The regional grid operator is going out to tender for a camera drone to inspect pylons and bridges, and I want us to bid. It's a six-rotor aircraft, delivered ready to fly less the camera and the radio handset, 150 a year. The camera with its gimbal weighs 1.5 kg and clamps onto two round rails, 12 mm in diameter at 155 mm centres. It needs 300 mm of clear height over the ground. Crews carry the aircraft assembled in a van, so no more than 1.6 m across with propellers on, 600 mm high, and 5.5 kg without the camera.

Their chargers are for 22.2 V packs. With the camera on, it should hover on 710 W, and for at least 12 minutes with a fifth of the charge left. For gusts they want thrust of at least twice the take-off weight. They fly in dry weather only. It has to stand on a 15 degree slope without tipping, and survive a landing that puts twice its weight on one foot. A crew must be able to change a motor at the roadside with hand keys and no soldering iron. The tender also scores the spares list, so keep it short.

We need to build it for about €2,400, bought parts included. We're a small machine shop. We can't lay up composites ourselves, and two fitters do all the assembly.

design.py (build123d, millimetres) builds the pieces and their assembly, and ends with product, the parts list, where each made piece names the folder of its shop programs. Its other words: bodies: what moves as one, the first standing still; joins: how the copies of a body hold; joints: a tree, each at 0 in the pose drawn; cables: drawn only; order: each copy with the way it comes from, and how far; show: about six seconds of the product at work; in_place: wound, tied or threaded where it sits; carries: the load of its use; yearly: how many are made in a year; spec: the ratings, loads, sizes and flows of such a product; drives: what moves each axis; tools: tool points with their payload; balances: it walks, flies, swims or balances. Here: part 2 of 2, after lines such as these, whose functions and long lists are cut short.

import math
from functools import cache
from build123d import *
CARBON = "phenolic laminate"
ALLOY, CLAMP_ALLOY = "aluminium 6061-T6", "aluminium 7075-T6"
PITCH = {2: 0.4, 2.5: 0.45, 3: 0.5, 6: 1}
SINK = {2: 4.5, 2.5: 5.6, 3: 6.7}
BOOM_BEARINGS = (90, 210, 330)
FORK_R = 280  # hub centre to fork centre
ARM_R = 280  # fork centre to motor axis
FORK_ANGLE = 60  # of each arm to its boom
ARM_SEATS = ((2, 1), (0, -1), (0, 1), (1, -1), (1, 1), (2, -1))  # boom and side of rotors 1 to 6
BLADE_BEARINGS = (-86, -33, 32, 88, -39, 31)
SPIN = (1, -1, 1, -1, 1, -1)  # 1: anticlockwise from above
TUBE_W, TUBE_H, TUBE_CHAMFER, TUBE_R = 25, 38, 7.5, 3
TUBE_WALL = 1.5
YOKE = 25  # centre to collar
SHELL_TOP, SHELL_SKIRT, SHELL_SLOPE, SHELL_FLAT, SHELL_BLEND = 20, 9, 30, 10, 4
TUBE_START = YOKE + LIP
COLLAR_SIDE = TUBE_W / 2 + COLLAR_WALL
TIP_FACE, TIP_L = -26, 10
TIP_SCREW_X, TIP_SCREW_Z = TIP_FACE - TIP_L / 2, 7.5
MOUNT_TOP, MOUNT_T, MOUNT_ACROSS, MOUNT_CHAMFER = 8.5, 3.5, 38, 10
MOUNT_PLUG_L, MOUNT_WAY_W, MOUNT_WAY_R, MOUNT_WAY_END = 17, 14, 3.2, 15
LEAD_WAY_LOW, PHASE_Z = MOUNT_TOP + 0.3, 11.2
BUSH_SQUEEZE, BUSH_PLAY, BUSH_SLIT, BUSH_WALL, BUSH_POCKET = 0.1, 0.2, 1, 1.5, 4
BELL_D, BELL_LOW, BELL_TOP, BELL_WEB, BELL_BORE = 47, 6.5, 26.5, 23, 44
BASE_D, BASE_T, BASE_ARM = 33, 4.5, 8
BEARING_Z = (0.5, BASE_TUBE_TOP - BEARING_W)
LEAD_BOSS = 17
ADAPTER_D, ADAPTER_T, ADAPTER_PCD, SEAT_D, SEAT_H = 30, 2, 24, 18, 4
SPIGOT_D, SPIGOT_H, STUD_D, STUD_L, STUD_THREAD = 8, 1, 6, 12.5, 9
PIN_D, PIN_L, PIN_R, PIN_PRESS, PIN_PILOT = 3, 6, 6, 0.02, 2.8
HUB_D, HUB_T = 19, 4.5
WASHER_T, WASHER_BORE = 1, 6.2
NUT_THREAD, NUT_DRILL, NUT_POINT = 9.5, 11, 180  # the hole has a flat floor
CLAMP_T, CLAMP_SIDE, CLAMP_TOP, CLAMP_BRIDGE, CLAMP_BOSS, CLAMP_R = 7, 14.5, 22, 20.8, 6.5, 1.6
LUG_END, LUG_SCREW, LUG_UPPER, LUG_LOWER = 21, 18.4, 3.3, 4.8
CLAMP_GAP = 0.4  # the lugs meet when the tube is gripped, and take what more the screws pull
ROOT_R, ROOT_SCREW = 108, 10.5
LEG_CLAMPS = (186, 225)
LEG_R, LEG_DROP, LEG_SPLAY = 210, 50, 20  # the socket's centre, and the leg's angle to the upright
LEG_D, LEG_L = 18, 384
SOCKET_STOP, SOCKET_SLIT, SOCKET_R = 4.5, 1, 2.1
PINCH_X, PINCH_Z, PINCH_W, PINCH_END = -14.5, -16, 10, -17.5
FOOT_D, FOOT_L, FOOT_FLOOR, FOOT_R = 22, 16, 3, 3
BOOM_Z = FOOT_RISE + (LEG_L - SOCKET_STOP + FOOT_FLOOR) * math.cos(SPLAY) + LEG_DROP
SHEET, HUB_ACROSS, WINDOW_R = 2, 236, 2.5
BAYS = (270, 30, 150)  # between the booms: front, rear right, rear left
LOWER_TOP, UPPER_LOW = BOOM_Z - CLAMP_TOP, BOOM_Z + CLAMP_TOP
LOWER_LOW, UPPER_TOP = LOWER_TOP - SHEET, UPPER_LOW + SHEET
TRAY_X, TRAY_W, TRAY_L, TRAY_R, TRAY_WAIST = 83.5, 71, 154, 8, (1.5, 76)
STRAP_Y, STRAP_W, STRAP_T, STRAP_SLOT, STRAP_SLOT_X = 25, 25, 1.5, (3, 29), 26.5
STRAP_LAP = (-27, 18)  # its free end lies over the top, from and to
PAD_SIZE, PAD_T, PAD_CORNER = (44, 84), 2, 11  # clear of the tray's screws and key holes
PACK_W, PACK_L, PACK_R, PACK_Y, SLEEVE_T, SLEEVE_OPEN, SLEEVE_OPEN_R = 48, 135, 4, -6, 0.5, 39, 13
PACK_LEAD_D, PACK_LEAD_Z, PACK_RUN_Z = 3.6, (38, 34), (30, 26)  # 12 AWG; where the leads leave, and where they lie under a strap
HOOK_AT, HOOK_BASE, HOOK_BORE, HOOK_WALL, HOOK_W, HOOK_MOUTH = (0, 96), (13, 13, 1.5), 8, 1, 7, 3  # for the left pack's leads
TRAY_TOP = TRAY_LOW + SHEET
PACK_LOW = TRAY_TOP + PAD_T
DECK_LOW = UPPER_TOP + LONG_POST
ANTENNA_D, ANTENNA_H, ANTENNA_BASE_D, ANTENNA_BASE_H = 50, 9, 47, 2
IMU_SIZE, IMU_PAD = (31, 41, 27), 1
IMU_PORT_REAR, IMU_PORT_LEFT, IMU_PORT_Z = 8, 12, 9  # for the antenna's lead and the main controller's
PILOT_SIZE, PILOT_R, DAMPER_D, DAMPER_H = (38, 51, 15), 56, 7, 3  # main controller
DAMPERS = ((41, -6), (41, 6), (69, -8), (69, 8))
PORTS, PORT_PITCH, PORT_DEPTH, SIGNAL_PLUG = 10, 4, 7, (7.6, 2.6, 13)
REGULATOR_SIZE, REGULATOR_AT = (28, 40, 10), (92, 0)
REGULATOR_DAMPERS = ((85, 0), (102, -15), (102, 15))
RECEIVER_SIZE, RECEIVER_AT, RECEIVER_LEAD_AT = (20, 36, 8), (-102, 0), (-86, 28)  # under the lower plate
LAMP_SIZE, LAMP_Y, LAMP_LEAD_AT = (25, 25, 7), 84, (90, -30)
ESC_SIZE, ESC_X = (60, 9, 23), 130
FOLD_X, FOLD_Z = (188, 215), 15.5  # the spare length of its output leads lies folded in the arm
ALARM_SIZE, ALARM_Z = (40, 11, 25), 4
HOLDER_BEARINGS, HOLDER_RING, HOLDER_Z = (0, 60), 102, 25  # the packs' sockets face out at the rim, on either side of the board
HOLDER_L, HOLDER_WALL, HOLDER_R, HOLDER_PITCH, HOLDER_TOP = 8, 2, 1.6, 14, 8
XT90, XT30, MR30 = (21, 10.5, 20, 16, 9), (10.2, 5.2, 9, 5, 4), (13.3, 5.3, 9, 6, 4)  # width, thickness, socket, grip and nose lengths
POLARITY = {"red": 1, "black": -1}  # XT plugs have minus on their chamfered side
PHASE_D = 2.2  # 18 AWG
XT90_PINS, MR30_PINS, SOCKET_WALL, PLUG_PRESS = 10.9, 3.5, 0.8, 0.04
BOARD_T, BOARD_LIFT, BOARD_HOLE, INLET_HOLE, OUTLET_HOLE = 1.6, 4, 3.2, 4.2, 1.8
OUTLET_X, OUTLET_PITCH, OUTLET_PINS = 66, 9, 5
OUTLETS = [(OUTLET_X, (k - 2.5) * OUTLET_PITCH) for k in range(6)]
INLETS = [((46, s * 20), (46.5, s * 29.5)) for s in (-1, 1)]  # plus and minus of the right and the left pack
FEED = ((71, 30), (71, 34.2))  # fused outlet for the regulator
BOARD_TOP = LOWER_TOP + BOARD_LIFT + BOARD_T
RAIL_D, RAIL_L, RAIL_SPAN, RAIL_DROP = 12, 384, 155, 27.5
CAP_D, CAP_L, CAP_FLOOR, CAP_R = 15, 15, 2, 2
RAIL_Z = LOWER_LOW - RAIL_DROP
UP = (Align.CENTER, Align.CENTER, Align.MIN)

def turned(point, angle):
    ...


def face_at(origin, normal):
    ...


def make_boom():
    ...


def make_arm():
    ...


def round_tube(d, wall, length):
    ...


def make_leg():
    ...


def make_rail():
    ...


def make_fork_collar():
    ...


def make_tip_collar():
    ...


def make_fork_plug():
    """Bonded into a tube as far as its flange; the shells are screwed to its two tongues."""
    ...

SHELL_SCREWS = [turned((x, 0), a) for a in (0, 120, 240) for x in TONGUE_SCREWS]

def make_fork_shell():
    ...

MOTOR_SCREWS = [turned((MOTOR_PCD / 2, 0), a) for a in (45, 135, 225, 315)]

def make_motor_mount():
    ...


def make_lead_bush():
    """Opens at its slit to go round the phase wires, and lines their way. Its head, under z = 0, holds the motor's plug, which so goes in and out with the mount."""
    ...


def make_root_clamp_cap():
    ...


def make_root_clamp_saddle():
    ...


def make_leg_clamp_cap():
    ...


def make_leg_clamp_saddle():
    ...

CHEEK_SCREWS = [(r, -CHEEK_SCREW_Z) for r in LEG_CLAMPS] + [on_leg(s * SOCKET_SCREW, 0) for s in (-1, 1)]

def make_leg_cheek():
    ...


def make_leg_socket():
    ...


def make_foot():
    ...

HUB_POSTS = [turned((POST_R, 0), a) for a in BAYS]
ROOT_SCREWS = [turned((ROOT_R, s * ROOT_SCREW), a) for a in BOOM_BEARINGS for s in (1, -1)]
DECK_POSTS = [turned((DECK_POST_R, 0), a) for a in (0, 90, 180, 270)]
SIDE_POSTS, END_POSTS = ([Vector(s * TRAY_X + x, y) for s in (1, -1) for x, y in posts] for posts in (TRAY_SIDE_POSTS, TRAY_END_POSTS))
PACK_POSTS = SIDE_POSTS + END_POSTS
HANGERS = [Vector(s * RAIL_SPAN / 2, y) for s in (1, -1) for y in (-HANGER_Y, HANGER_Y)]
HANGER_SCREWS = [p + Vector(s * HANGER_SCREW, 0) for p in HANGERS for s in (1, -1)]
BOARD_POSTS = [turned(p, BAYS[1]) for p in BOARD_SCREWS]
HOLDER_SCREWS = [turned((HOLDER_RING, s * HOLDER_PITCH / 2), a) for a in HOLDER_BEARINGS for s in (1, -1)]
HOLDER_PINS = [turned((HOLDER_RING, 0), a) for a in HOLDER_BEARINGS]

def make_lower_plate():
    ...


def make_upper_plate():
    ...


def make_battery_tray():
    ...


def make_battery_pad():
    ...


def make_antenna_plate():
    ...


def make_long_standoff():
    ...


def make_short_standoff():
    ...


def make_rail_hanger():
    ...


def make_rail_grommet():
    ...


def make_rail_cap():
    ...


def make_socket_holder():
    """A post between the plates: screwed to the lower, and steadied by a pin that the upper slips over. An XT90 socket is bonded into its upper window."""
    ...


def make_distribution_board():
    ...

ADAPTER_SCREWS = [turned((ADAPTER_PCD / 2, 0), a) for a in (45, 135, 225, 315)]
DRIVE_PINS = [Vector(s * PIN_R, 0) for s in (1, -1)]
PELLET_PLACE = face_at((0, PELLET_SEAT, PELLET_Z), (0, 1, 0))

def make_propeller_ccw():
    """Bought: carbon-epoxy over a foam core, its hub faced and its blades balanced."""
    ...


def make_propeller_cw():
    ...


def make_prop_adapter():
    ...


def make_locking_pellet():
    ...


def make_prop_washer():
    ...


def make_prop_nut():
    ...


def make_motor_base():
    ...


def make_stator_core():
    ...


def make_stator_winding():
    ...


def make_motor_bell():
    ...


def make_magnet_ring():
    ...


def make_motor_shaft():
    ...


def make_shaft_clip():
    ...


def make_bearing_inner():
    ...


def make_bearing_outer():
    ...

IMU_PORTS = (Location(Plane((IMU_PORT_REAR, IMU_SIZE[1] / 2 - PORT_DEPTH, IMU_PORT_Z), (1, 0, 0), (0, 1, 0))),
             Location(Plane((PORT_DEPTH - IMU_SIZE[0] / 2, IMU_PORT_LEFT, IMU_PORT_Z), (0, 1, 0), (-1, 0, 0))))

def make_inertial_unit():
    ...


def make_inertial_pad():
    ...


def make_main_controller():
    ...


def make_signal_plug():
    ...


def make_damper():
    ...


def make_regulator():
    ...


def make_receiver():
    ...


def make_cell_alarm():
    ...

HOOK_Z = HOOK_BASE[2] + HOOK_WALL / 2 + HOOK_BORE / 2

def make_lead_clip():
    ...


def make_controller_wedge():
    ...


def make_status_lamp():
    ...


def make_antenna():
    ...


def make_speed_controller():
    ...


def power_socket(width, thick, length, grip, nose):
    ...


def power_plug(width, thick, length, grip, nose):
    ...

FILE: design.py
def make_battery_cells():
    with BuildPart() as cells:
        with Locations((0, 0, PACK_W / 2)):
            Box(PACK_W - 2 * SLEEVE_T, PACK_L - 2 * SLEEVE_T, PACK_W - 2 * SLEEVE_T)
        fillet(cells.edges(), PACK_R - SLEEVE_T)
    return cells.part


def make_battery_sleeve():
    cells = make_battery_cells()
    with BuildPart() as sleeve:
        Box(PACK_W, PACK_L, PACK_W, align=UP)
        fillet(sleeve.edges(), PACK_R)
        add(cells, mode=Mode.SUBTRACT)
        with BuildSketch(Plane.XZ):
            with Locations((0, PACK_W / 2)):
                RectangleRounded(SLEEVE_OPEN, SLEEVE_OPEN, SLEEVE_OPEN_R)
        extrude(amount=PACK_L, both=True, mode=Mode.SUBTRACT)
    return sleeve.part


def make_strap():
    """Round the pack and its leads, and under the tray; z = 0 is the pack's underside."""
    low, slot, side = -PAD_T - SHEET, STRAP_SLOT_X - STRAP_SLOT[0] / 2 + 0.25, PACK_W / 2
    lead = side + PACK_LEAD_D + 0.4
    with BuildPart() as strap:
        with BuildSketch(Plane.XZ) as loop:
            Polygon((-slot, low), (slot, low), (lead, PACK_RUN_Z[1] - 2), (lead, PACK_RUN_Z[0] + 2), (side, PACK_W), (-side, PACK_W), align=None)
            fillet([v for v in loop.vertices() if v.Y > 0], PACK_R - 0.2)
            inside = loop.sketch_local
            offset(amount=STRAP_T)
            add(inside, mode=Mode.SUBTRACT)
            with Locations((STRAP_LAP[0], PACK_W + STRAP_T)):
                Rectangle(STRAP_LAP[1] - STRAP_LAP[0], STRAP_T, align=Align.MIN)
        extrude(amount=STRAP_W / 2, both=True)
    return strap.part


# ---------------------------------------------------------------- standard parts

BUTTON = {2.5: (4.7, 1.4, 1.5), 3: (5.7, 1.65, 2)}  # ISO 7380: head, height, key
KEY = {2: 1.3, 2.5: 1.5, 3: 2}


def screw(size, length, head, key):
    """head: its outline from the shank to the axis."""
    top = head[-1][1]
    with BuildPart() as part:
        with BuildSketch(Plane.XZ):
            Polygon((0, -length), (0.4 * size, -length), (size / 2, 0.1 * size - length), *head, align=None)
        revolve(axis=Axis.Z)
        with BuildSketch(Plane.XY.offset(top)):
            RegularPolygon(key / 2, 6, major_radius=False)
        extrude(amount=-0.35 * size, mode=Mode.SUBTRACT)
    return part.part


def button_screw(size, length):
    d, h, key = BUTTON[size]
    return screw(size, length, [(size / 2, 0), (d / 2, 0), (d / 2, 0.2 * h), (0.4 * d, 0.65 * h), (0.24 * d, h), (0, h)], key)


def cap_screw(length):
    return screw(2.5, length, [(1.25, 0), (2.25, 0), (2.25, 2.25), (2, 2.5), (0, 2.5)], 2)


def sunk_screw(size, length):
    return screw(size, length, [(size / 2, (size - SINK[size]) / 2), (SINK[size] / 2, 0), (0, 0)], KEY[size])


def make_lock_nut():
    with BuildPart() as nut:
        with BuildSketch():
            RegularPolygon(5.5 / 2, 6, major_radius=False)
        extrude(amount=2.8)
        Cylinder(2.6, 4, align=UP)
        Hole(3 / 2)
    return nut.part


def make_pinch_nut():
    with BuildPart() as nut:
        with BuildSketch():
            RegularPolygon(5 / 2, 6, major_radius=False, rotation=30)
            Circle(2.5 / 2, mode=Mode.SUBTRACT)
        extrude(amount=2)
    return nut.part


def make_dowel_pin():
    with BuildPart() as pin:
        Cylinder(PIN_D / 2, PIN_L, align=UP)
        chamfer(pin.edges().filter_by(GeomType.CIRCLE), 0.25)
    return pin.part


# ---------------------------------------------------------------- places

OVER = Rot(180, 0, 0)
BOOMS = [Rot(0, 0, a) * Pos(0, 0, BOOM_Z) for a in BOOM_BEARINGS]
FORKS = [boom * Pos(FORK_R, 0, 0) * Rot(0, 0, 180) for boom in BOOMS]
ARMS = [BOOMS[k] * Pos(FORK_R, 0, 0) * Rot(0, 0, side * FORK_ANGLE) for k, side in ARM_SEATS]
BRANCHES = BOOMS + FORKS + ARMS
SHELLS = [joint * flip for joint in (BOOMS[0], *FORKS) for flip in (OVER, Location())]
TIPS = [arm * Pos(ARM_R, 0, 0) for arm in ARMS]
BUSHES = [tip * Location(Plane((TIP_FACE - MOUNT_PLUG_L, 0, 0), (0, 1, 0), (1, 0, 0))) for tip in TIPS]
PHASE_SOCKETS = [bush * Pos(0, PHASE_Z, -BUSH_WALL - MR30[2] - MR30[3]) for bush in BUSHES]
MOTORS = [tip * Pos(0, 0, MOUNT_TOP) for tip in TIPS]
ROTORS = [Pos(motor.position) * Rot(0, 0, a) for motor, a in zip(MOTORS, BLADE_BEARINGS)]
ADAPTERS = [rotor * Pos(0, 0, BELL_TOP) for rotor in ROTORS]
PROPS = [adapter * Pos(0, 0, SEAT_H) for adapter in ADAPTERS]
ROOT_CLAMPS = [boom * Pos(ROOT_R, 0, 0) for boom in BOOMS]
BRACKETS = [boom * Pos(r, 0, 0) for boom in BOOMS for r in LEG_CLAMPS]
SOCKETS = [boom * Pos(LEG_R, 0, -LEG_DROP) * Rot(0, -LEG_SPLAY, 0) for boom in BOOMS]
PACKS = [Pos(s * TRAY_X, 0, PACK_LOW) for s in (1, -1)]
RAILS = [Pos(s * RAIL_SPAN / 2, 0, RAIL_Z) * Rot(90, 0, 0) for s in (1, -1)]
POWER_BAY, PILOT_BAY = Rot(0, 0, BAYS[1]), Rot(0, 0, BAYS[2])
PILOT = PILOT_BAY * Pos(PILOT_R, 0, LOWER_TOP + DAMPER_H)
SIGNAL_PORTS = [PILOT * Pos(0, (k - (PORTS - 1) / 2) * PORT_PITCH, PILOT_SIZE[2] - PORT_DEPTH) for k in range(PORTS)]
REGULATOR = POWER_BAY * Pos(*REGULATOR_AT, LOWER_TOP + DAMPER_H)
RECEIVER = Pos(*RECEIVER_AT, LOWER_LOW) * OVER
IMU = Pos(0, 0, UPPER_TOP + IMU_PAD)
LAMP = Pos(0, LAMP_Y, LOWER_LOW) * OVER
ESCS = [arm * Pos(ESC_X, TUBE_W / 2 - TUBE_WALL - ESC_SIZE[1] / 2, 0) for arm in ARMS]
OUTLET_PLACES = [POWER_BAY * Pos(*p, BOARD_TOP) * Rot(0, 0, 180) for p in OUTLETS]
ALARMS = [pack * Pos(0, PACK_Y + PACK_L / 2 + ALARM_SIZE[1] / 2, ALARM_Z) for pack in PACKS]
HOLDERS = [Rot(0, 0, a) * Pos(HOLDER_RING, 0, LOWER_TOP) for a in HOLDER_BEARINGS]
PACK_SOCKETS = [holder * Location(Plane((-HOLDER_L / 2, 0, HOLDER_Z), (0, s, 0), (1, 0, 0))) for holder, s in zip(HOLDERS, (1, -1))]
HOOK = Pos(*HOOK_AT, UPPER_TOP)


def at(place, x=0, y=0, z=0):
    return (place * Pos(x, y, z)).position


def way(place, x=0, y=0, z=0):
    return [round(v, 5) for v in at(place, x, y, z) - place.position]


if __name__ == "__main__":
    boom, arm, leg, rail, foot = make_boom(), make_arm(), make_leg(), make_rail(), make_foot()
    fork_shell, fork_plug, fork_collar, tip_collar, mount = make_fork_shell(), make_fork_plug(), make_fork_collar(), make_tip_collar(), make_motor_mount()
    root_cap, root_saddle, leg_cap, leg_saddle = make_root_clamp_cap(), make_root_clamp_saddle(), make_leg_clamp_cap(), make_leg_clamp_saddle()
    cheek, socket, hanger, grommet, rail_cap = make_leg_cheek(), make_leg_socket(), make_rail_hanger(), make_rail_grommet(), make_rail_cap()
    long_post, short_post, tray, pad = make_long_standoff(), make_short_standoff(), make_battery_tray(), make_battery_pad()
    base, core, winding, bell, magnets = make_motor_base(), make_stator_core(), make_stator_winding(), make_motor_bell(), make_magnet_ring()
    shaft, clip, inner_ring, outer_ring = make_motor_shaft(), make_shaft_clip(), make_bearing_inner(), make_bearing_outer()
    adapter, pin, washer, nut, prop_ccw, prop_cw = make_prop_adapter(), make_dowel_pin(), make_prop_washer(), make_prop_nut(), make_propeller_ccw(), make_propeller_cw()
    cells, sleeve, strap, esc, damper, signal_plug = make_battery_cells(), make_battery_sleeve(), make_strap(), make_speed_controller(), make_damper(), make_signal_plug()
    xt30_socket, xt30_plug, xt90_socket, xt90_plug = power_socket(*XT30), power_plug(*XT30), power_socket(*XT90), power_plug(*XT90)
    m3x6, m3x8, m3x12, m25x5, m25x6 = button_screw(3, 6), button_screw(3, 8), button_screw(3, 12), button_screw(2.5, 5), button_screw(2.5, 6)
    clamp_screw, pinch_screw, fork_screw, tip_screw, tray_screw = cap_screw(8), cap_screw(12), sunk_screw(2.5, 6), sunk_screw(2, 8), sunk_screw(3, 8)
    spacer, lock_nut, bush, phase_socket, phase_plug = round_tube(6, 1.4, BOARD_LIFT), make_lock_nut(), make_lead_bush(), power_socket(*MR30), power_plug(*MR30)
    holder, alarm, wedge, pellet, pinch_nut = make_socket_holder(), make_cell_alarm(), make_controller_wedge(), make_locking_pellet(), make_pinch_nut()
    assembly = Compound(children=[
        Pos(0, 0, LOWER_LOW) * make_lower_plate(),  # Lower plate-1
        Pos(0, 0, UPPER_LOW) * make_upper_plate(),  # Upper plate-1
        Pos(0, 0, DECK_LOW) * make_antenna_plate(),  # Antenna plate-1
        *[Pos(p.X, p.Y, z) * long_post for posts, z in ((HUB_POSTS, LOWER_TOP), (DECK_POSTS, UPPER_TOP)) for p in posts],  # Long standoff
        *[Pos(p.X, p.Y, UPPER_TOP) * short_post for p in PACK_POSTS],  # Short standoff
        *[Pos(p.X, p.Y, z) * OVER * m3x8 for posts, z in ((HUB_POSTS, LOWER_LOW), (DECK_POSTS + PACK_POSTS, UPPER_LOW)) for p in posts],  # Standoff screw
        *[Pos(p.X, p.Y, z) * m3x8 for posts, z in ((HUB_POSTS, UPPER_TOP), (DECK_POSTS, DECK_LOW + SHEET), (SIDE_POSTS, TRAY_TOP)) for p in posts],  # Standoff screw
        *[Pos(p.X, p.Y, TRAY_TOP) * tray_screw for p in END_POSTS],  # Tray screw
        *[place * Pos(TUBE_START, 0, 0) * boom for place in BOOMS],  # Boom
        *[place * Pos(TUBE_START, 0, 0) * arm for place in ARMS],  # Arm
        *[place * Pos(YOKE, 0, 0) * fork_collar for place in BRANCHES],  # Fork collar
        *[place * fork_plug for place in BRANCHES],  # Fork plug
        *[place * fork_shell for place in SHELLS],  # Fork shell
        *[place * Pos(p.X, p.Y, SHELL_TOP) * fork_screw for place in SHELLS for p in SHELL_SCREWS],  # Fork screw
        *[place * root_cap for place in ROOT_CLAMPS],  # Root clamp cap
        *[place * OVER * root_saddle for place in ROOT_CLAMPS],  # Root clamp saddle
        *[place * leg_cap for place in BRACKETS],  # Leg clamp cap
        *[place * OVER * leg_saddle for place in BRACKETS],  # Leg clamp saddle
        *[place * Pos(0, s * LUG_SCREW, CLAMP_GAP / 2 + LUG_UPPER) * clamp_screw for place in ROOT_CLAMPS + BRACKETS for s in (1, -1)],  # Clamp screw
        *[Pos(p.X, p.Y, z) * flip * m3x6 for z, flip in ((LOWER_LOW, OVER), (UPPER_TOP, Location())) for p in ROOT_SCREWS],  # Root screw
        *[place * Pos(0, y, 0) * Rot(90, 0, 0) * cheek for place in BOOMS for y in (CLAMP_SIDE + SHEET, -CLAMP_SIDE)],  # Leg cheek
        *[place * face_at((r, s * (CLAMP_SIDE + SHEET), z), (0, s, 0)) * m3x6 for place in BOOMS for s in (1, -1) for r, z in CHEEK_SCREWS],  # Cheek screw
        *[place * socket for place in SOCKETS],  # Leg socket
        *[place * face_at((PINCH_X, PINCH_W / 2, PINCH_Z), (0, 1, 0)) * pinch_screw for place in SOCKETS],  # Pinch screw
        *[place * Pos(PINCH_X, -PINCH_W / 2, PINCH_Z) * Rot(90, 0, 0) * pinch_nut for place in SOCKETS],  # Pinch nut
        *[place * Pos(0, 0, SOCKET_STOP - LEG_L) * leg for place in SOCKETS],  # Leg
        *[place * Pos(0, 0, SOCKET_STOP - LEG_L - FOOT_FLOOR) * foot for place in SOCKETS],  # Foot
        *[place * Pos(TIP_FACE, 0, 0) * Rot(0, 0, 180) * tip_collar for place in TIPS],  # Tip collar
        *[place * mount for place in TIPS[:4]],  # Motor mount
        *[place * mount for place in TIPS[4:]],  # Nose motor mount
        *[place * bush for place in BUSHES],  # Lead bush
        *[place * face_at((TIP_SCREW_X, s * COLLAR_SIDE, z), (0, s, 0)) * tip_screw for place in TIPS for s in (1, -1) for z in (TIP_SCREW_Z, -TIP_SCREW_Z)],  # Tip screw
        *[place * base for place in MOTORS],  # Motor base
        *[place * core for place in MOTORS],  # Stator core
        *[place * winding for place in MOTORS],  # Stator winding
        *[place * Pos(0, 0, z) * outer_ring for place in MOTORS for z in BEARING_Z],  # Bearing outer ring
        *[place * Pos(0, 0, z) * inner_ring for place in ROTORS for z in BEARING_Z],  # Bearing inner ring
        *[place * shaft for place in ROTORS],  # Motor shaft
        *[place * Pos(0, 0, BEARING_Z[0]) * clip for place in ROTORS],  # Shaft clip
        *[place * bell for place in ROTORS],  # Motor bell
        *[place * magnets for place in ROTORS],  # Magnet ring
        *[place * Pos(p.X, p.Y, -MOUNT_T) * OVER * m3x8 for place in MOTORS for p in MOTOR_SCREWS],  # Motor screw
        *[place * adapter for place in ADAPTERS[0::2]],  # Prop adapter RH
        *[place * adapter for place in ADAPTERS[1::2]],  # Prop adapter LH
        *[place * Pos(p.X, p.Y, ADAPTER_T) * m25x5 for place in ADAPTERS for p in ADAPTER_SCREWS],  # Adapter screw
        *[place * Pos(p) * pin for place in ADAPTERS for p in DRIVE_PINS],  # Drive pin
        *[place * PELLET_PLACE * pellet for place in ADAPTERS],  # Locking pellet
        *[place * prop_ccw for place in PROPS[0::2]],  # Propeller CCW
        *[place * prop_cw for place in PROPS[1::2]],  # Propeller CW
        *[place * Pos(0, 0, HUB_T) * washer for place in PROPS],  # Prop washer
        *[place * Pos(0, 0, HUB_T + WASHER_T) * nut for place in PROPS[0::2]],  # Prop nut RH
        *[place * Pos(0, 0, HUB_T + WASHER_T) * nut for place in PROPS[1::2]],  # Prop nut LH
        *[Pos(p.X, p.Y, RAIL_Z) * hanger for p in HANGERS],  # Rail hanger
        *[Pos(p.X, p.Y, LOWER_TOP) * m25x6 for p in HANGER_SCREWS],  # Hanger screw
        *[Pos(p.X, p.Y, RAIL_Z) * Rot(90, 0, 0) * grommet for p in HANGERS],  # Rail grommet
        *[place * Pos(0, 0, -RAIL_L / 2) * rail for place in RAILS],  # Rail
        *[place * flip * Pos(0, 0, -RAIL_L / 2 - CAP_FLOOR) * rail_cap for place in RAILS for flip in (OVER, Location())],  # Rail cap
        *[place * Pos(0, 0, -PAD_T - SHEET) * tray for place in PACKS],  # Battery tray
        *[place * Pos(0, 0, -PAD_T) * pad for place in PACKS],  # Battery pad
        *[place * Pos(0, PACK_Y, 0) * cells for place in PACKS],  # Battery cells
        *[place * Pos(0, PACK_Y, 0) * sleeve for place in PACKS],  # Battery sleeve
        *[place * alarm for place in ALARMS],  # Cell alarm
        *[place * Pos(0, y, 0) * strap for place in PACKS for y in (-STRAP_Y, STRAP_Y)],  # Strap
        POWER_BAY * Pos(0, 0, BOARD_TOP - BOARD_T) * make_distribution_board(),  # Distribution board-1
        *[Pos(p.X, p.Y, LOWER_TOP) * spacer for p in BOARD_POSTS],  # Board spacer
        *[Pos(p.X, p.Y, LOWER_LOW) * OVER * m3x12 for p in BOARD_POSTS],  # Board screw
        *[Pos(p.X, p.Y, BOARD_TOP) * lock_nut for p in BOARD_POSTS],  # Board nut
        *[place * xt30_socket for place in OUTLET_PLACES],  # Outlet socket
        *[place * xt30_plug for place in OUTLET_PLACES],  # Outlet plug
        *[place * holder for place in HOLDERS],  # Socket holder
        *[Pos(p.X, p.Y, LOWER_LOW) * OVER * m3x6 for p in HOLDER_SCREWS],  # Holder screw
        *[Pos(p.X, p.Y, UPPER_TOP - PIN_L) * pin for p in HOLDER_PINS],  # Holder pin
        *[place * xt90_socket for place in PACK_SOCKETS],  # Pack socket
        *[place * xt90_plug for place in PACK_SOCKETS],  # Pack plug
        HOOK * make_lead_clip(),  # Lead clip-1
        *[place * esc for place in ESCS],  # Speed controller
        *[place * Pos(ESC_X, TUBE_WALL - TUBE_W / 2, 0) * wedge for place in ARMS],  # Controller wedge
        *[place * phase_socket for place in PHASE_SOCKETS],  # Phase socket
        *[place * phase_plug for place in PHASE_SOCKETS],  # Phase plug
        *[bay * Pos(*p, LOWER_TOP) * damper for bay, points in ((PILOT_BAY, DAMPERS), (POWER_BAY, REGULATOR_DAMPERS)) for p in points],  # Damper
        PILOT * make_main_controller(),  # Main controller-1
        *[place * signal_plug for place in (*SIGNAL_PORTS, *[IMU * port for port in IMU_PORTS])],  # Signal plug
        REGULATOR * make_regulator(),  # Regulator-1
        RECEIVER * make_receiver(),  # Receiver-1
        LAMP * make_status_lamp(),  # Status lamp-1
        Pos(0, 0, UPPER_TOP) * make_inertial_pad(),  # Inertial pad-1
        IMU * make_inertial_unit(),  # Inertial unit-1
        Pos(0, 0, DECK_LOW + SHEET) * make_antenna(),  # Antenna-1
    ])

# ---------------------------------------------------------------- the product

def copies(name, first, count=1):
    """Names of so many copies, counted from 0."""
    return [f"{name}-{first + k + 1}" for k in range(count)]


def one(name, k):
    return f"{name}-{k + 1}"


def put(names, direction, travel=30):
    return {"put": [names] if isinstance(names, str) else names, "from": list(direction), "travel": travel}


def made(folder, material, finish, threads=()):
    return {"folder": folder, "material": material, "finish": finish, **({"threads": list(threads)} if threads else {})}


def bought(name, material, finish, grams, **more):
    return {"bought": name, "material": material, "finish": finish, "grams": grams, **more}


def standard(name):
    return {"bought": name, "finish": "stainless steel"}


def thread(size, start, end, male=False):
    return {"male": male, "d": size, "pitch": PITCH[size], "from": list(start), "to": list(end)}


def lead(d, colour, *corners):
    """A cable along straight runs; its bends have a radius of three and a half diameters."""
    points = [Vector(p) for p in corners]
    ways = [(b - a).normalized() for a, b in zip(points, points[1:])]
    through = [(points[0], ways[0])]
    for corner, before, after in zip(points[1:], ways, ways[1:]):
        angle, radius = math.radians(before.get_angle(after)), 3.5 * d
        if angle < 0.3:
            through.append((corner, (before + after).normalized()))
            continue
        start, inward, steps = corner - before * radius * math.tan(angle / 2), (after - before * math.cos(angle)).normalized(), math.ceil(angle / 0.85)
        for a in (angle * k / steps for k in range(steps + 1)):
            through.append((start + (before * math.sin(a) + inward * (1 - math.cos(a))) * radius, before * math.cos(a) + inward * math.sin(a)))
    through.append((points[-1], ways[-1]))
    return {"d": d, "finish": f"{colour} plastic", "through": [["frame", [round(v, 2) for v in p], [round(v, 4) for v in t]] for p, t in through]}


def crossing(first, first_aside, second, second_aside, z):
    """Where two lines meet that run along two bearings, each so far to its left."""
    a, b = math.radians(first), math.radians(second)
    return Vector(first_aside * math.cos(b) - second_aside * math.cos(a), first_aside * math.sin(b) - second_aside * math.sin(a)) / math.sin(b - a) + Vector(0, 0, z)


SUPPLY_D, SIGNAL_D, BUS_D = 2.6, 1.4, 2.4  # 16 AWG, servo lead, CAN lead; a lead of several cores is one cable
LANES, LANE_Z = {"black": 1.5, "red": 4.3, "orange": 6.5}, 9.5  # side by side under the upper tongue
ESC_PADS = {"black": -7, "red": 0, "orange": 7}
ROTOR_OUTLETS, ROTOR_PORTS = (0, 5, 4, 3, 2, 1), (4, 3, 2, 7, 6, 5)


def down_the_arm(i, colour, z):
    """From the hub's Y-joint through boom and fork to the speed controller of rotor i."""
    k, side = ARM_SEATS[i]
    aside = side * LANES[colour]
    bend = FORK_R - LANES[colour] * math.tan(math.radians(FORK_ANGLE / 2))
    end = -ESC_SIZE[0] / 2
    return [at(BOOMS[k], 60, aside, z), at(BOOMS[k], FORK_R - 70, aside, LANE_Z), at(BOOMS[k], bend, aside, LANE_Z), at(ARMS[i], 40, aside, LANE_Z),
            at(ESCS[i], end - 10, 0, ESC_PADS[colour]), at(ESCS[i], end, 0, ESC_PADS[colour])]


def supply_lead(i, colour):
    """Up from its plug, into the hub's Y-joint, and round into the boom."""
    k, side = ARM_SEATS[i]
    aside, turn = side * LANES[colour], (1, 0, -1)[k]
    z, entry, pair = 5 * abs(turn), 6.2 * turn - aside, 6.2 * turn - side * (LANES["red"] + LANES["black"]) / 2
    pin, top = -POLARITY[colour] * OUTLET_PINS / 2, BOARD_TOP + XT30[2] + XT30[3]
    x, y = OUTLETS[ROTOR_OUTLETS[i]]
    lean = 1.1 * (entry - pair) + pin * (y - pair) / (x - YOKE)
    riser = [at(POWER_BAY, x + pin, y, top), at(POWER_BAY, x + pin, y + lean, top + 16.5 + pin / 2), at(POWER_BAY, 34, entry, BOOM_Z + z)]
    middle = [crossing(BAYS[1], entry, BOOM_BEARINGS[k], aside, BOOM_Z + z)] if turn else []
    return lead(SUPPLY_D, colour, *riser, *middle, *down_the_arm(i, colour, z))


def signal_lead(i):
    k, side = ARM_SEATS[i]
    aside, turn = side * LANES["orange"], (-1, 1, 0)[k]
    entry = 6 * turn - side * 1.2 if turn else -aside
    port, z = SIGNAL_PORTS[ROTOR_PORTS[i]], -3 if turn else 8
    middle = [crossing(BAYS[2], entry, BOOM_BEARINGS[k], aside, BOOM_Z + z)] if turn else []
    return lead(SIGNAL_D, "orange", at(port, z=SIGNAL_PLUG[2]), at(port, z=SIGNAL_PLUG[2] + 8), at(PILOT_BAY, 30, entry, BOOM_Z + z), *middle, *down_the_arm(i, "orange", z))


PHASES = {"black": -1, "red": 0, "blue": 1}


def phase_lead(i, colour):
    """From the motor through the bush to its plug."""
    near, pin = PHASES[colour] * (PHASE_D + 0.3), PHASES[colour] * MR30_PINS
    return lead(PHASE_D, colour, at(TIPS[i], -LEAD_BOSS, near, PHASE_Z), *[at(TIPS[i], TIP_FACE + x, pin, PHASE_Z) for x in (3, 0)], at(PHASE_SOCKETS[i], pin, 0, MR30[2] + MR30[3]))


def output_lead(i, colour):
    """From the speed controller to the motor's socket, with a fold of 75 to spare: drawn out by 50, the mount brings plug and socket clear of the arm's mouth."""
    # The plug is keyed and all motors and controllers are alike: on the clockwise rotors black and blue change places in the socket
    pad, pin, front, (back, forth) = -PHASES[colour] * ESC_PADS["orange"], SPIN[i] * PHASES[colour] * MR30_PINS, ESC_SIZE[0] / 2, FOLD_X
    fold = ((back + 6, -FOLD_Z), (forth, -FOLD_Z), (forth, 0), (back, 0), (back, FOLD_Z), (back + 12, FOLD_Z))
    return lead(PHASE_D, colour, at(ESCS[i], front, 0, pad), at(ESCS[i], front + 5, 0, pad), *[at(ARMS[i], x, pin, z) for x, z in fold], at(PHASE_SOCKETS[i], pin, 0, -6), at(PHASE_SOCKETS[i], pin))


def pack_lead(n, pole, colour):
    """Out of the pack's rear and round the outside of the hub to its plug: the right pair under the straps, the left by its clip, well behind the compass."""
    z, run_z, rear, beside = PACK_LEAD_Z[pole], PACK_RUN_Z[pole], PACK_Y + PACK_L / 2 - SLEEVE_T, PACK_W / 2 + PACK_LEAD_D / 2 + 0.2
    pin, lane, end = POLARITY[colour] * XT90_PINS / 2, POLARITY[colour] * (PACK_LEAD_D / 2 + 0.1), XT90[2] + XT90[3]
    if n == 0:
        run = [at(PACKS[n], *p) for p in ((0, rear + 16, z), (beside + 7, rear + 16, z), (beside, STRAP_Y + 20, run_z), (beside, -52 - lane, run_z))]
        run += [at(PACK_SOCKETS[n], -44 - lane, 30, end + 16 + lane), at(PACK_SOCKETS[n], pin, 0, end + 16 + lane)]
    else:
        run = [at(PACKS[n], 0, HOOK_AT[1] + 8 + pin, z), at(HOOK, pin - 68, 4 - lane, 16 + lane)]
        run += [*[at(HOOK, x, -lane, HOOK_Z) for x in (-14, 12)], *[at(PACK_SOCKETS[n], pin, y, end + 16) for y in (-40, 0)]]
    return lead(PACK_LEAD_D, colour, at(PACKS[n], 0, rear, z), *run, at(PACK_SOCKETS[n], pin, 0, end))


def inlet_lead(n, pole, colour):
    """From a pack's socket to the distribution board, in one bend through free air."""
    start, pad = at(PACK_SOCKETS[n], POLARITY[colour] * XT90_PINS / 2), INLETS[n][pole]
    return lead(PACK_LEAD_D, colour, start, at(POWER_BAY, *pad, start.Z), at(POWER_BAY, *pad, BOARD_TOP))


def balance_lead(n):
    x, z = -12, PACK_LEAD_Z[0]
    return lead(SIGNAL_D, "white", at(PACKS[n], x, PACK_Y + PACK_L / 2 - SLEEVE_T, z), at(ALARMS[n], x, 0, z - ALARM_Z), at(ALARMS[n], x, 0, ALARM_SIZE[2]))


def feed_lead(pole):
    """From the board's fused outlet to the regulator."""
    x, z = REGULATOR_AT[0] + 4 * pole, LOWER_TOP + DAMPER_H + REGULATOR_SIZE[2] / 2
    corners = [(*FEED[pole], BOARD_TOP), (*FEED[pole], BOARD_TOP + 8), (x, FEED[pole][1], z), (x, REGULATOR_SIZE[1] / 2, z)]
    return lead(SIGNAL_D, ("red", "black")[pole], *[at(POWER_BAY, *p) for p in corners])


def inertial_end(k, rise):
    return [at(IMU * IMU_PORTS[k], z=SIGNAL_PLUG[2] + rise), at(IMU * IMU_PORTS[k], z=SIGNAL_PLUG[2])]


def port_end(k, rise=9):
    return [at(SIGNAL_PORTS[k], z=SIGNAL_PLUG[2] + rise), at(SIGNAL_PORTS[k], z=SIGNAL_PLUG[2])]

UP_Z, DOWN_Z = (0, 0, 1), (0, 0, -1)
MOTOR = "brushless outrunner motor 4114, 320 KV, 22.2 V, 22 A, shaft 5"
PROPELLER = "carbon propeller 15.5 x 5.5 inch, balanced, for 9,000 rpm, three-hole hub 6 and 3 at 12"
PACK = "lithium polymer battery 6S, 22.2 V, 5 Ah, 30C, with balance lead"
BLACK, SILVER, RED = "#2a2a2c plastic", "aluminium", "red anodised"
MOUNTS = copies("Motor mount", 0, 4) + copies("Nose motor mount", 0, 2)
PROPELLERS = [one("Propeller CCW" if spin > 0 else "Propeller CW", i // 2) for i, spin in enumerate(SPIN)]
# Stud and nut of the clockwise rotors have a left-hand thread, so that each start tightens all six nuts; the thread lists don't tell the hands apart
STUDS, NUTS = ([one(f"Prop {name} {'RH' if spin > 0 else 'LH'}", i // 2) for i, spin in enumerate(SPIN)] for name in ("adapter", "nut"))
STUD_THREADS = [thread(STUD_D, (0, 0, SEAT_H + STUD_L), (0, 0, SEAT_H + STUD_L - STUD_THREAD), True)]
NUT_THREADS = [thread(STUD_D, (0, 0, 0), (0, 0, NUT_THREAD))]
TUBES = 2 * copies("Boom", 0, 3) + copies("Arm", 0, 6)
SADDLES, CAPS = ([*copies(f"Root clamp {half}", 0, 3), *copies(f"Leg clamp {half}", 0, 6)] for half in ("saddle", "cap"))
CLAMPED = (0, 1, 2, 0, 0, 1, 1, 2, 2)  # the boom in each clamp


def stator_of(i):
    return [one("Motor base", i), one("Stator core", i), one("Stator winding", i), *copies("Bearing outer ring", 2 * i, 2)]


def bell_of(i):
    return [one("Motor bell", i), one("Magnet ring", i), one("Motor shaft", i), one("Shaft clip", i), *copies("Bearing inner ring", 2 * i, 2)]


def tube_end(b):
    return [put(one(name, b), way(BRANCHES[b], -1), 40) for name in ("Fork collar", "Fork plug")]


def boom_steps(k):
    return [{"put": [one("Boom", k)]}, *tube_end(k), *tube_end(3 + k)]


def arm_steps(i):
    """The speed controller is pushed in from the tip by a marked rod, its supply and throttle leads first; its socket is left hanging out of the mouth."""
    out = way(ARMS[i], 1)
    controller = [{"put": [one("Speed controller", i)]}, put(one("Controller wedge", i), way(ARMS[i], 0, -1))]
    return [{"put": [one("Arm", i)]}, *tube_end(6 + i), put(one("Tip collar", i), out), {"group": f"controller {i + 1}", "steps": controller}, put(f"@controller {i + 1}", out, 170)]


def joint_steps(j, branches):
    """A Y-joint grows from its lower shell: each branch is laid into its channel and screwed before the next comes. The leads are laid in, and the upper shell closes it."""
    steps = [{"put": [one("Fork shell", 2 * j)]}]
    for channel, (name, parts) in enumerate(branches):
        steps += [{"group": name, "steps": parts}, put(f"@{name}", UP_Z, 45), put(copies("Fork screw", 12 * j + 2 * channel, 2), DOWN_Z)]
    return [*steps, put(one("Fork shell", 2 * j + 1), UP_Z), put(copies("Fork screw", 12 * j + 6, 6), UP_Z)]


def fork_steps(k):
    arms = [ARM_SEATS.index((k, side)) for side in (1, -1)]
    return joint_steps(k + 1, [(f"boom {k + 1}", boom_steps(k)), *[(f"arm {i + 1}", arm_steps(i)) for i in arms]])


def leg_steps(k):
    """The cheeks space the two saddles before these meet the boom; the bracket slides to its place, by a gauge from the fork's collar, and only then is clamped."""
    left, right, down = way(BOOMS[k], 0, 1), way(BOOMS[k], 0, -1), way(SOCKETS[k], 0, 0, -1)
    bracket = [{"put": [one("Leg socket", k)]}, put(one("Leg cheek", 2 * k), left), put(copies("Cheek screw", 8 * k + 2, 2), left),
               *[step for c in range(2) for step in (put(one("Leg clamp saddle", 2 * k + c), UP_Z), put(one("Cheek screw", 8 * k + c), left))],
               put(one("Leg cheek", 2 * k + 1), right), put(copies("Cheek screw", 8 * k + 4, 4), right)]
    return [{"group": f"bracket {k + 1}", "steps": bracket}, put(f"@bracket {k + 1}", DOWN_Z),
            *[step for c in (2 * k, 2 * k + 1) for step in (put(one("Leg clamp cap", c), UP_Z), put(copies("Clamp screw", 6 + 2 * c, 2), UP_Z))],
            put(one("Leg", k), down), put(one("Pinch screw", k), left), put(one("Pinch nut", k), right), put(one("Foot", k), down)]


def drive_steps(i):
    """The motor's leads are laid into the bush and the bush into the mount. Held before the arm's mouth, the drive is plugged to the controller's socket, and then slid home."""
    adapter = [{"put": [STUDS[i]]}, put(copies("Drive pin", 2 * i, 2), UP_Z), put(one("Locking pellet", i), way(ROTORS[i], 0, 1))]
    drive = [{"put": [MOUNTS[i]]}, put(stator_of(i) + bell_of(i), UP_Z), put(copies("Motor screw", 4 * i, 4), DOWN_Z),
             {"group": f"adapter {i + 1}", "steps": adapter}, put(f"@adapter {i + 1}", UP_Z), put(copies("Adapter screw", 4 * i, 4), UP_Z),
             {"group": f"bush {i + 1}", "steps": [{"put": [one("Lead bush", i)]}, put(one("Phase plug", i), way(ARMS[i], -1), 10)]}, put(f"@bush {i + 1}", UP_Z),
             put(one("Phase socket", i), way(ARMS[i], -1), 10)]
    return [{"group": f"drive {i + 1}", "steps": drive}, put(f"@drive {i + 1}", way(ARMS[i], 1), 50),
            put(copies("Tip screw", 4 * i, 2), way(ARMS[i], 0, 1)), put(copies("Tip screw", 4 * i + 2, 2), way(ARMS[i], 0, -1))]


product = {
    "name": "Forked-boom carbon hexacopter",
    "yearly": 150,
    "pieces": {
        "Lower plate": made("lower_plate", CARBON, BLACK),
        "Upper plate": made("upper_plate", CARBON, BLACK),
        "Antenna plate": made("antenna_plate", CARBON, BLACK),
        "Battery tray": made("battery_tray", CARBON, BLACK),
        "Leg cheek": made("leg_cheek", CARBON, BLACK),
        "Boom": made("boom", CARBON, BLACK),
        "Arm": made("arm", CARBON, BLACK),
        "Leg": made("leg", CARBON, BLACK),
        "Rail": made("rail", CARBON, BLACK),
        "Fork shell": made("fork_shell", ALLOY, RED),
        "Fork plug": made("fork_plug", ALLOY, SILVER),
        "Fork collar": made("fork_collar", ALLOY, SILVER),
        "Tip collar": made("tip_collar", ALLOY, SILVER),
        "Motor mount": made("motor_mount", ALLOY, SILVER),
        "Nose motor mount": made("motor_mount", ALLOY, RED),
        "Root clamp cap": made("root_clamp_cap", CLAMP_ALLOY, SILVER),
        "Root clamp saddle": made("root_clamp_saddle", CLAMP_ALLOY, SILVER),
        "Leg clamp cap": made("leg_clamp_cap", CLAMP_ALLOY, SILVER),
        "Leg clamp saddle": made("leg_clamp_saddle", CLAMP_ALLOY, SILVER),
        "Leg socket": made("leg_socket", ALLOY, SILVER),
        "Rail hanger": made("rail_hanger", ALLOY, SILVER),
        "Long standoff": made("long_standoff", ALLOY, RED),
        "Short standoff": made("short_standoff", ALLOY, RED),
        "Prop adapter RH": made("prop_adapter_rh", ALLOY, "black anodised", STUD_THREADS),
        "Prop adapter LH": made("prop_adapter_lh", ALLOY, "black anodised", STUD_THREADS),
        "Prop washer": made("prop_washer", ALLOY, RED),
        "Prop nut RH": made("prop_nut_rh", ALLOY, RED, NUT_THREADS),
        "Prop nut LH": made("prop_nut_lh", ALLOY, RED, NUT_THREADS),
        "Foot": made("foot", "rubber EPDM", "black rubber"),
        "Rail cap": made("rail_cap", "rubber EPDM", "black rubber"),
        "Rail grommet": made("rail_grommet", "rubber EPDM", "black rubber"),
        "Lead bush": made("lead_bush", "rubber EPDM", "black rubber"),
        "Battery pad": made("battery_pad", "rubber NR", "black rubber"),
        "Socket holder": made("socket_holder", ALLOY, "black anodised"),
        "Distribution board": made("distribution_board", "FR4", "black plastic"),
        "Motor base": bought(MOTOR, "aluminium", SILVER, 11, threads=[thread(3, p, p + Vector(0, 0, BASE_T)) for p in MOTOR_SCREWS]),
        "Stator core": bought(MOTOR, "silicon steel", "steel", 55),
        "Stator winding": bought(MOTOR, "copper", "copper", 27),
        "Bearing outer ring": bought(MOTOR, "steel", "steel", 1.3),
        "Bearing inner ring": bought(MOTOR, "steel", "steel", 0.6),
        "Motor shaft": bought(MOTOR, "steel", "steel", 4),
        "Shaft clip": bought(MOTOR, "steel", "blackened steel", 0.1),
        "Motor bell": bought(MOTOR, "aluminium and steel", "black anodised", 34, threads=[thread(2.5, p + Vector(0, 0, BELL_TOP), p + Vector(0, 0, BELL_WEB)) for p in ADAPTER_SCREWS]),
        "Magnet ring": bought(MOTOR, "neodymium", "nickel", 15),
        "Propeller CCW": bought(f"{PROPELLER}, anticlockwise", "carbon-epoxy", BLACK, 27),
        "Propeller CW": bought(f"{PROPELLER}, clockwise", "carbon-epoxy", BLACK, 27),
        "Speed controller": bought("brushless speed controller 40 A, 6S, sleeved, opto input, with output leads 140 long", "FR4", "blue plastic", 32),
        "Battery cells": bought(PACK, "lithium polymer", "white plastic", 715),
        "Battery sleeve": bought(PACK, "PVC", "#55565a plastic", 15),
        "Cell alarm": bought("cell voltage alarm 6S with buzzer, for the balance lead", "FR4", "black plastic", 9),
        "Controller wedge": bought("self-adhesive foam block 24 x 18 x 10", "foam", "grey rubber", 0.4),
        "Locking pellet": bought("nylon thread-locking pellet 2 x 2.3", "PA6", "white plastic", 0.01),
        "Strap": bought("hook-and-loop strap 25 x 300", "fabric", "black fabric", 6, flexible=True),
        "Main controller": bought("flight controller 5 V 2 W, six motor outputs, CAN", "aluminium", "#3a3a3e plastic", 38),
        "Inertial unit": bought("inertial measurement unit with barometer, 5 V, CAN", "aluminium", "#77777a plastic", 48),
        "Antenna": bought("satellite receiver with compass, 50 x 9, 5 V, CAN", "ABS", "white plastic", 24),
        "Regulator": bought("regulator module 22.2 V to 5 V 3 A with voltage monitor", "aluminium", "#3a3a3e plastic", 22),
        "Receiver": bought("radio receiver 2.4 GHz, 5 V, serial output, with its aerial", "ABS", "black plastic", 9),
        "Status lamp": bought("status LED module 5 V 1 W", "ABS", "#3a3a3e plastic", 10),
        "Damper": bought("self-adhesive gel damper 7 x 3", "silicone", "grey rubber", 0.2),
        "Inertial pad": bought("double-sided foam tape 28 x 38 x 1", "foam", "black rubber", 0.4),
        "Signal plug": bought("three-pin keyed servo plug", "PA6", "black plastic", 0.4),
        "Outlet socket": bought("XT30 board socket 30 A", "PA6", "yellow plastic", 1),
        "Outlet plug": bought("XT30 cable plug 30 A", "PA6", "yellow plastic", 1),
        "Phase plug": bought("MR30 three-pole cable plug 30 A", "PA6", "yellow plastic", 1.5),
        "Phase socket": bought("MR30 three-pole cable socket 30 A", "PA6", "yellow plastic", 1.5),
        "Pack socket": bought("XT90 cable socket 90 A", "PA6", "#e8a020 plastic", 7),
        "Pack plug": bought("XT90 cable plug 90 A, with sheath", "PA6", "#e8a020 plastic", 8),
        "Lead clip": bought("self-adhesive nylon cable clip 8", "PA6", "black plastic", 0.6),
        "Board spacer": bought("round spacer M3 x 4, bore 3.2, outside 6, nylon", "PA6", "white plastic", 0.1),
        "Standoff screw": standard("ISO7380 M3x8"),
        "Motor screw": standard("ISO7380 M3x8"),
        "Holder screw": {**standard("ISO7380 M3x6"), "finish": "blackened steel"},
        "Root screw": standard("ISO7380 M3x6"),
        "Cheek screw": standard("ISO7380 M3x6"),
        "Board screw": standard("ISO7380 M3x12"),
        "Board nut": standard("ISO10511 M3"),
        "Hanger screw": standard("ISO7380 M2.5x6"),
        "Adapter screw": standard("ISO7380 M2.5x5"),
        "Clamp screw": standard("ISO4762 M2.5x8"),
        "Pinch screw": standard("ISO4762 M2.5x12"),
        "Pinch nut": standard("ISO4032 M2.5"),
        "Fork screw": standard("ISO10642 M2.5x6"),
        "Tray screw": standard("ISO10642 M3x8"),
        "Tip screw": standard("ISO10642 M2x8"),
        "Drive pin": standard("ISO2338 3x6"),
        "Holder pin": standard("ISO2338 3x6"),
    },
    "bodies": {"frame": ["Lower plate-1"],
               **{f"rotor {i + 1}": [*bell_of(i), STUDS[i], *copies("Adapter screw", 4 * i, 4), *copies("Drive pin", 2 * i, 2), one("Locking pellet", i), PROPELLERS[i], one("Prop washer", i), NUTS[i]] for i in range(6)}},
    "joins": [
        # Epoxy
        *[[one(name, b), tube, "glue"] for b, tube in enumerate(TUBES) for name in ("Fork collar", "Fork plug")],
        *[[one("Tip collar", i), one("Arm", i), "glue"] for i in range(6)],
        *[[one("Pack socket", n), one("Socket holder", n), "glue"] for n in range(2)],
        # Split clamps, stretched rubber, pressed pins and soldered sockets
        *[[halves[c], one("Boom", k), "clamp"] for c, k in enumerate(CLAMPED) for halves in (SADDLES, CAPS)],
        *[[one("Leg socket", k), one("Leg", k), "clamp"] for k in range(3)],
        *[[one("Foot", k), one("Leg", k), "press"] for k in range(3)],
        *[[one(name, k), one("Rail", k // 2), "press"] for k in range(4) for name in ("Rail grommet", "Rail cap")],
        *[[one("Lead bush", i), MOUNTS[i], "press"] for i in range(6)],
        *[[one("Drive pin", k), STUDS[k // 2], "press"] for k in range(12)],
        *[[one("Phase plug", i), one("Lead bush", i), "press"] for i in range(6)],
        *[[one("Holder pin", n), one("Socket holder", n), "press"] for n in range(2)],
        *[[one("Locking pellet", i), STUDS[i], "press"] for i in range(6)],
        *[[one("Outlet socket", i), "Distribution board-1", "solder"] for i in range(6)],
        # The squeezed foam block holds a speed controller against the arm's wall by friction alone, so that it slides out
        *[[one("Speed controller", i), one("Arm", i), "glue"] for i in range(6)],
        # Plugs hold by their sprung contacts and come out by hand
        *[[one("Phase plug", i), one("Phase socket", i), "press"] for i in range(6)],
        *[[one("Outlet plug", i), one("Outlet socket", i), "press"] for i in range(6)],
        *[[one("Pack plug", n), one("Pack socket", n), "press"] for n in range(2)],
        *[[one("Signal plug", k), "Main controller-1" if k < PORTS else "Inertial unit-1", "press"] for k in range(PORTS + len(IMU_PORTS))],
        *[[one("Controller wedge", i), one("Speed controller", i), "glue"] for i in range(6)],
        *[[one("Battery pad", n), one("Battery tray", n), "glue"] for n in range(2)],
        *[[one("Cell alarm", n), one("Battery sleeve", n), "glue"] for n in range(2)],
        *[[one("Damper", k), other, "glue"] for k in range(7) for other in ("Lower plate-1", "Main controller-1" if k < 4 else "Regulator-1")],
        *[[name, "Upper plate-1", "glue"] for name in ("Lead clip-1", "Inertial pad-1")],
        *[[name, "Lower plate-1", "glue"] for name in ("Receiver-1", "Status lamp-1")],
        ["Inertial unit-1", "Inertial pad-1", "glue"], ["Antenna-1", "Antenna plate-1", "glue"],
        *[[one("Strap", k), one(name, k // 2), "tie"] for k in range(4) for name in ("Battery sleeve", "Battery tray")],
    ],
    "joints": [{"name": f"rotor {i + 1}", "type": "hinge", "on": "frame", "moves": f"rotor {i + 1}", "at": list(ROTORS[i].position), "axis": [0, 0, 1]} for i in range(6)],
    # 320 rpm a volt is 0.03 N m an ampere: 12 A for good, 20 A briefly, 6,300 rpm under load; a rotor lifts 10.5 N at 0.23 N m and 26 N at 0.57
    "drives": [{"joint": f"rotor {i + 1}", "by": [one("Stator core", i), one("Magnet ring", i)], "rated": 0.35, "peak": 0.6, "speed": 37800, "brake": False} for i in range(6)],
    "tools": [{"on": "Rail-1", "at": [0, 0, RAIL_Z], "payload_kg": 1.5}],
    "balances": True,  # it flies
    # Main rail, 22.2 V, 32 A in hover with payload and 120 A at most: two packs in parallel, each by 12 AWG leads and an XT90 to the distribution board.
    #   Flight packs have no cut-out of their own: an alarm on each balance lead watches the cells, and every outlet of the board is fused; the packs' own leads are not,
    #   so they pass through no window and lie against no edge. The packs are plugged in only when their alarms read within 0.1 V a cell of each other.
    #   Motors 1 to 6, 20 A at full thrust: a 40 A speed controller in each arm, fed through a 30 A fuse, an XT30 and a 16 AWG pair; three phase wires and an MR30 to the motor.
    #   Colour to colour, motors 1, 3 and 5 turn anticlockwise from above; motors 2, 4 and 6 have black and blue crossed in the MR30 socket, and turn clockwise.
    #   The motors have neither brake nor encoder; the controllers read the idle phase.
    # Avionics rail, 5 V, 3 A: the regulator, fed from the board's fused outlet; its lead to the main controller also reports the pack voltage.
    #   Main controller: six throttle leads to the speed controllers; CAN to the inertial unit, and on from there to the antenna and compass;
    #   a serial lead from the receiver; a lead to the status lamp.
    # Stop: the radio disarms all six controllers; pulling the two XT90 plugs, which stand out from the hub's rear right rim, cuts the main rail.
    "cables": [
        *[run(n, pole, colour) for run in (pack_lead, inlet_lead) for n in range(2) for pole, colour in enumerate(POLARITY)],
        *[supply_lead(i, colour) for i in range(6) for colour in ("red", "black")],
        *[signal_lead(i) for i in range(6)],
        *[run(i, colour) for run in (output_lead, phase_lead) for i in range(6) for colour in PHASES],
        feed_lead(0), feed_lead(1), balance_lead(0), balance_lead(1),
        lead(SIGNAL_D, "black", at(REGULATOR, -REGULATOR_SIZE[0] / 2, OUTLET_PITCH, 7), at(POWER_BAY, 58, OUTLET_PITCH, BOOM_Z - 4.5), at(POWER_BAY, 40, OUTLET_PITCH, BOOM_Z - 4.5),
             crossing(BAYS[1], OUTLET_PITCH, BAYS[2], -11, BOOM_Z - 7), at(PILOT_BAY, 26, -11, BOOM_Z - 6), at(PILOT_BAY, 36, -12, BOOM_Z + 4), *port_end(1)),
        lead(SIGNAL_D, "orange", at(RECEIVER, 0, -RECEIVER_SIZE[1] / 2, 4), at(RECEIVER, 0, -RECEIVER_LEAD_AT[1], 4), (*RECEIVER_LEAD_AT, LOWER_LOW - 4), (*RECEIVER_LEAD_AT, BOOM_Z + 9), *port_end(8, 7)),
        lead(SIGNAL_D, "black", at(LAMP, -LAMP_SIZE[0] / 2, 0, 5), at(LAMP, -LAMP_SIZE[0], 0, 5), at(PILOT_BAY, *LAMP_LEAD_AT, LOWER_LOW - 5), at(PILOT_BAY, *LAMP_LEAD_AT, BOOM_Z + 8), *port_end(0, 7)),
        lead(BUS_D, "black", *inertial_end(1, 6)[::-1], *port_end(9, at(IMU, z=IMU_PORT_Z).Z - at(SIGNAL_PORTS[9], z=SIGNAL_PLUG[2]).Z)),
        lead(BUS_D, "#4a4a4c", turned((ANTENNA_D / 2 + 3, 0, DECK_LOW + SHEET + 3), -75), turned((ANTENNA_D / 2 + 16, 0, DECK_LOW + SHEET + 3), -71), (12, -37, UPPER_TOP + 16), (19, -21, UPPER_TOP + 2),
             (25, 0, UPPER_TOP + 2), (27, 37, UPPER_TOP + 4), *inertial_end(0, 10)),
    ],
    # Every solder joint is made on the bench; the steps list only the pieces, not the leads
    "order": [
        {"put": ["Lower plate-1"]},
        put(copies("Rail hanger", 0, 4), DOWN_Z), put(copies("Hanger screw", 0, 8), UP_Z),
        put(copies("Long standoff", 0, 3), UP_Z), put(copies("Standoff screw", 0, 3), DOWN_Z),
        # The plate's holes place the root saddles, and these their caps
        *[step for k in range(3) for step in (put(one("Root clamp saddle", k), UP_Z), put(copies("Root screw", 2 * k, 2), DOWN_Z))],
        put(copies("Board screw", 0, 4), DOWN_Z), put(copies("Board spacer", 0, 4), UP_Z),
        # The board, the packs' sockets and the regulator are soldered to their leads aside, and are set down together
        {"group": "board", "steps": [{"put": ["Distribution board-1"]}, put(copies("Outlet socket", 0, 6), UP_Z)]},
        *[{"group": f"socket {n + 1}", "steps": [{"put": [one("Socket holder", n)]}, put(one("Holder pin", n), UP_Z), put(one("Pack socket", n), way(HOLDERS[n], 1))]} for n in range(2)],
        put(copies("Damper", 0, 7), UP_Z), put(["@board", "@socket 1", "@socket 2", "Regulator-1"], UP_Z, 50), put(copies("Holder screw", 0, 4), DOWN_Z), put(copies("Board nut", 0, 4), UP_Z),
        put("Main controller-1", UP_Z), put(["Status lamp-1", "Receiver-1"], DOWN_Z),
        # Arms, forks and booms are joined with their leads drawn through, and are laid into the saddles as one
        {"group": "star", "steps": joint_steps(0, [(f"fork {k + 1}", fork_steps(k)) for k in (0, 2, 1)])}, put("@star", UP_Z, 70),
        put(copies("Root clamp cap", 0, 3), UP_Z), put(copies("Clamp screw", 0, 6), UP_Z),
        # All plugs are mated in the open hub; the free plug of the inertial unit's lead passes up through a window as the deck comes down
        put(copies("Outlet plug", 0, 6), UP_Z), put(copies("Signal plug", 0, PORTS), UP_Z),
        {"group": "upper deck", "steps": [{"put": ["Upper plate-1"]}, put(copies("Long standoff", 3, 4) + copies("Short standoff", 0, 8), UP_Z), put(copies("Standoff screw", 3, 12), DOWN_Z)]},
        put("@upper deck", UP_Z, 40), put(copies("Root screw", 6, 6) + copies("Standoff screw", 15, 3), UP_Z),
        *[step for k in range(3) for step in leg_steps(k)],
        *[step for i in range(6) for step in drive_steps(i)],
        put(copies("Rail grommet", 0, 4), (0, -1, 0), 15), put(copies("Rail", 0, 2), (0, -1, 0), 260), put(["Rail cap-1", "Rail cap-3"], (0, -1, 0)), put(["Rail cap-2", "Rail cap-4"], (0, 1, 0)),
        put(["Inertial pad-1", "Lead clip-1"], UP_Z), put("Inertial unit-1", UP_Z, 50), put(one("Signal plug", PORTS + 1), (-1, 0, 0), 10),
        put("Antenna plate-1", UP_Z), put(copies("Standoff screw", 18, 4), UP_Z), put("Antenna-1", UP_Z), put(one("Signal plug", PORTS), (0, 1, 0), 10),
        put(copies("Battery tray", 0, 2), UP_Z), put(copies("Standoff screw", 22, 4) + copies("Tray screw", 0, 4), UP_Z), put(copies("Battery pad", 0, 2), UP_Z),
        *[put([one("Battery cells", n), one("Battery sleeve", n)], UP_Z, 50) for n in range(2)], put(copies("Cell alarm", 0, 2), (0, 1, 0)),
        {"put": copies("Strap", 0, 4), "in_place": "threaded"},
        put(PROPELLERS, UP_Z), put(copies("Prop washer", 0, 6), UP_Z), put(NUTS, UP_Z),
        *[put(one("Pack plug", n), way(HOLDERS[n], 1), 20) for n in range(2)],
    ],
    "show": [{"move": {f"rotor {i + 1}": spin * turns * 360 for i, spin in enumerate(SPIN)}, "seconds": seconds, "steady": True} for turns, seconds in ((1, 1.5), (4, 1.5), (14, 3))],
    "carries": [{"on": ["Rail-1", "Rail-2"], "newtons": 15}],
    # The mass is an estimate for the aircraft ready to fly, without payload; the loads are a rotor's full thrust, on a side arm and a nose arm
    "spec": {"grams": 4900, "volts": 22.2, "watts": 710,
             "loads": [{"on": mount, "newtons": 26, "way": [0, 0, 1], "at": list(motor.position)} for mount, motor in zip(MOUNTS[::4], MOTORS[::4])]},
}
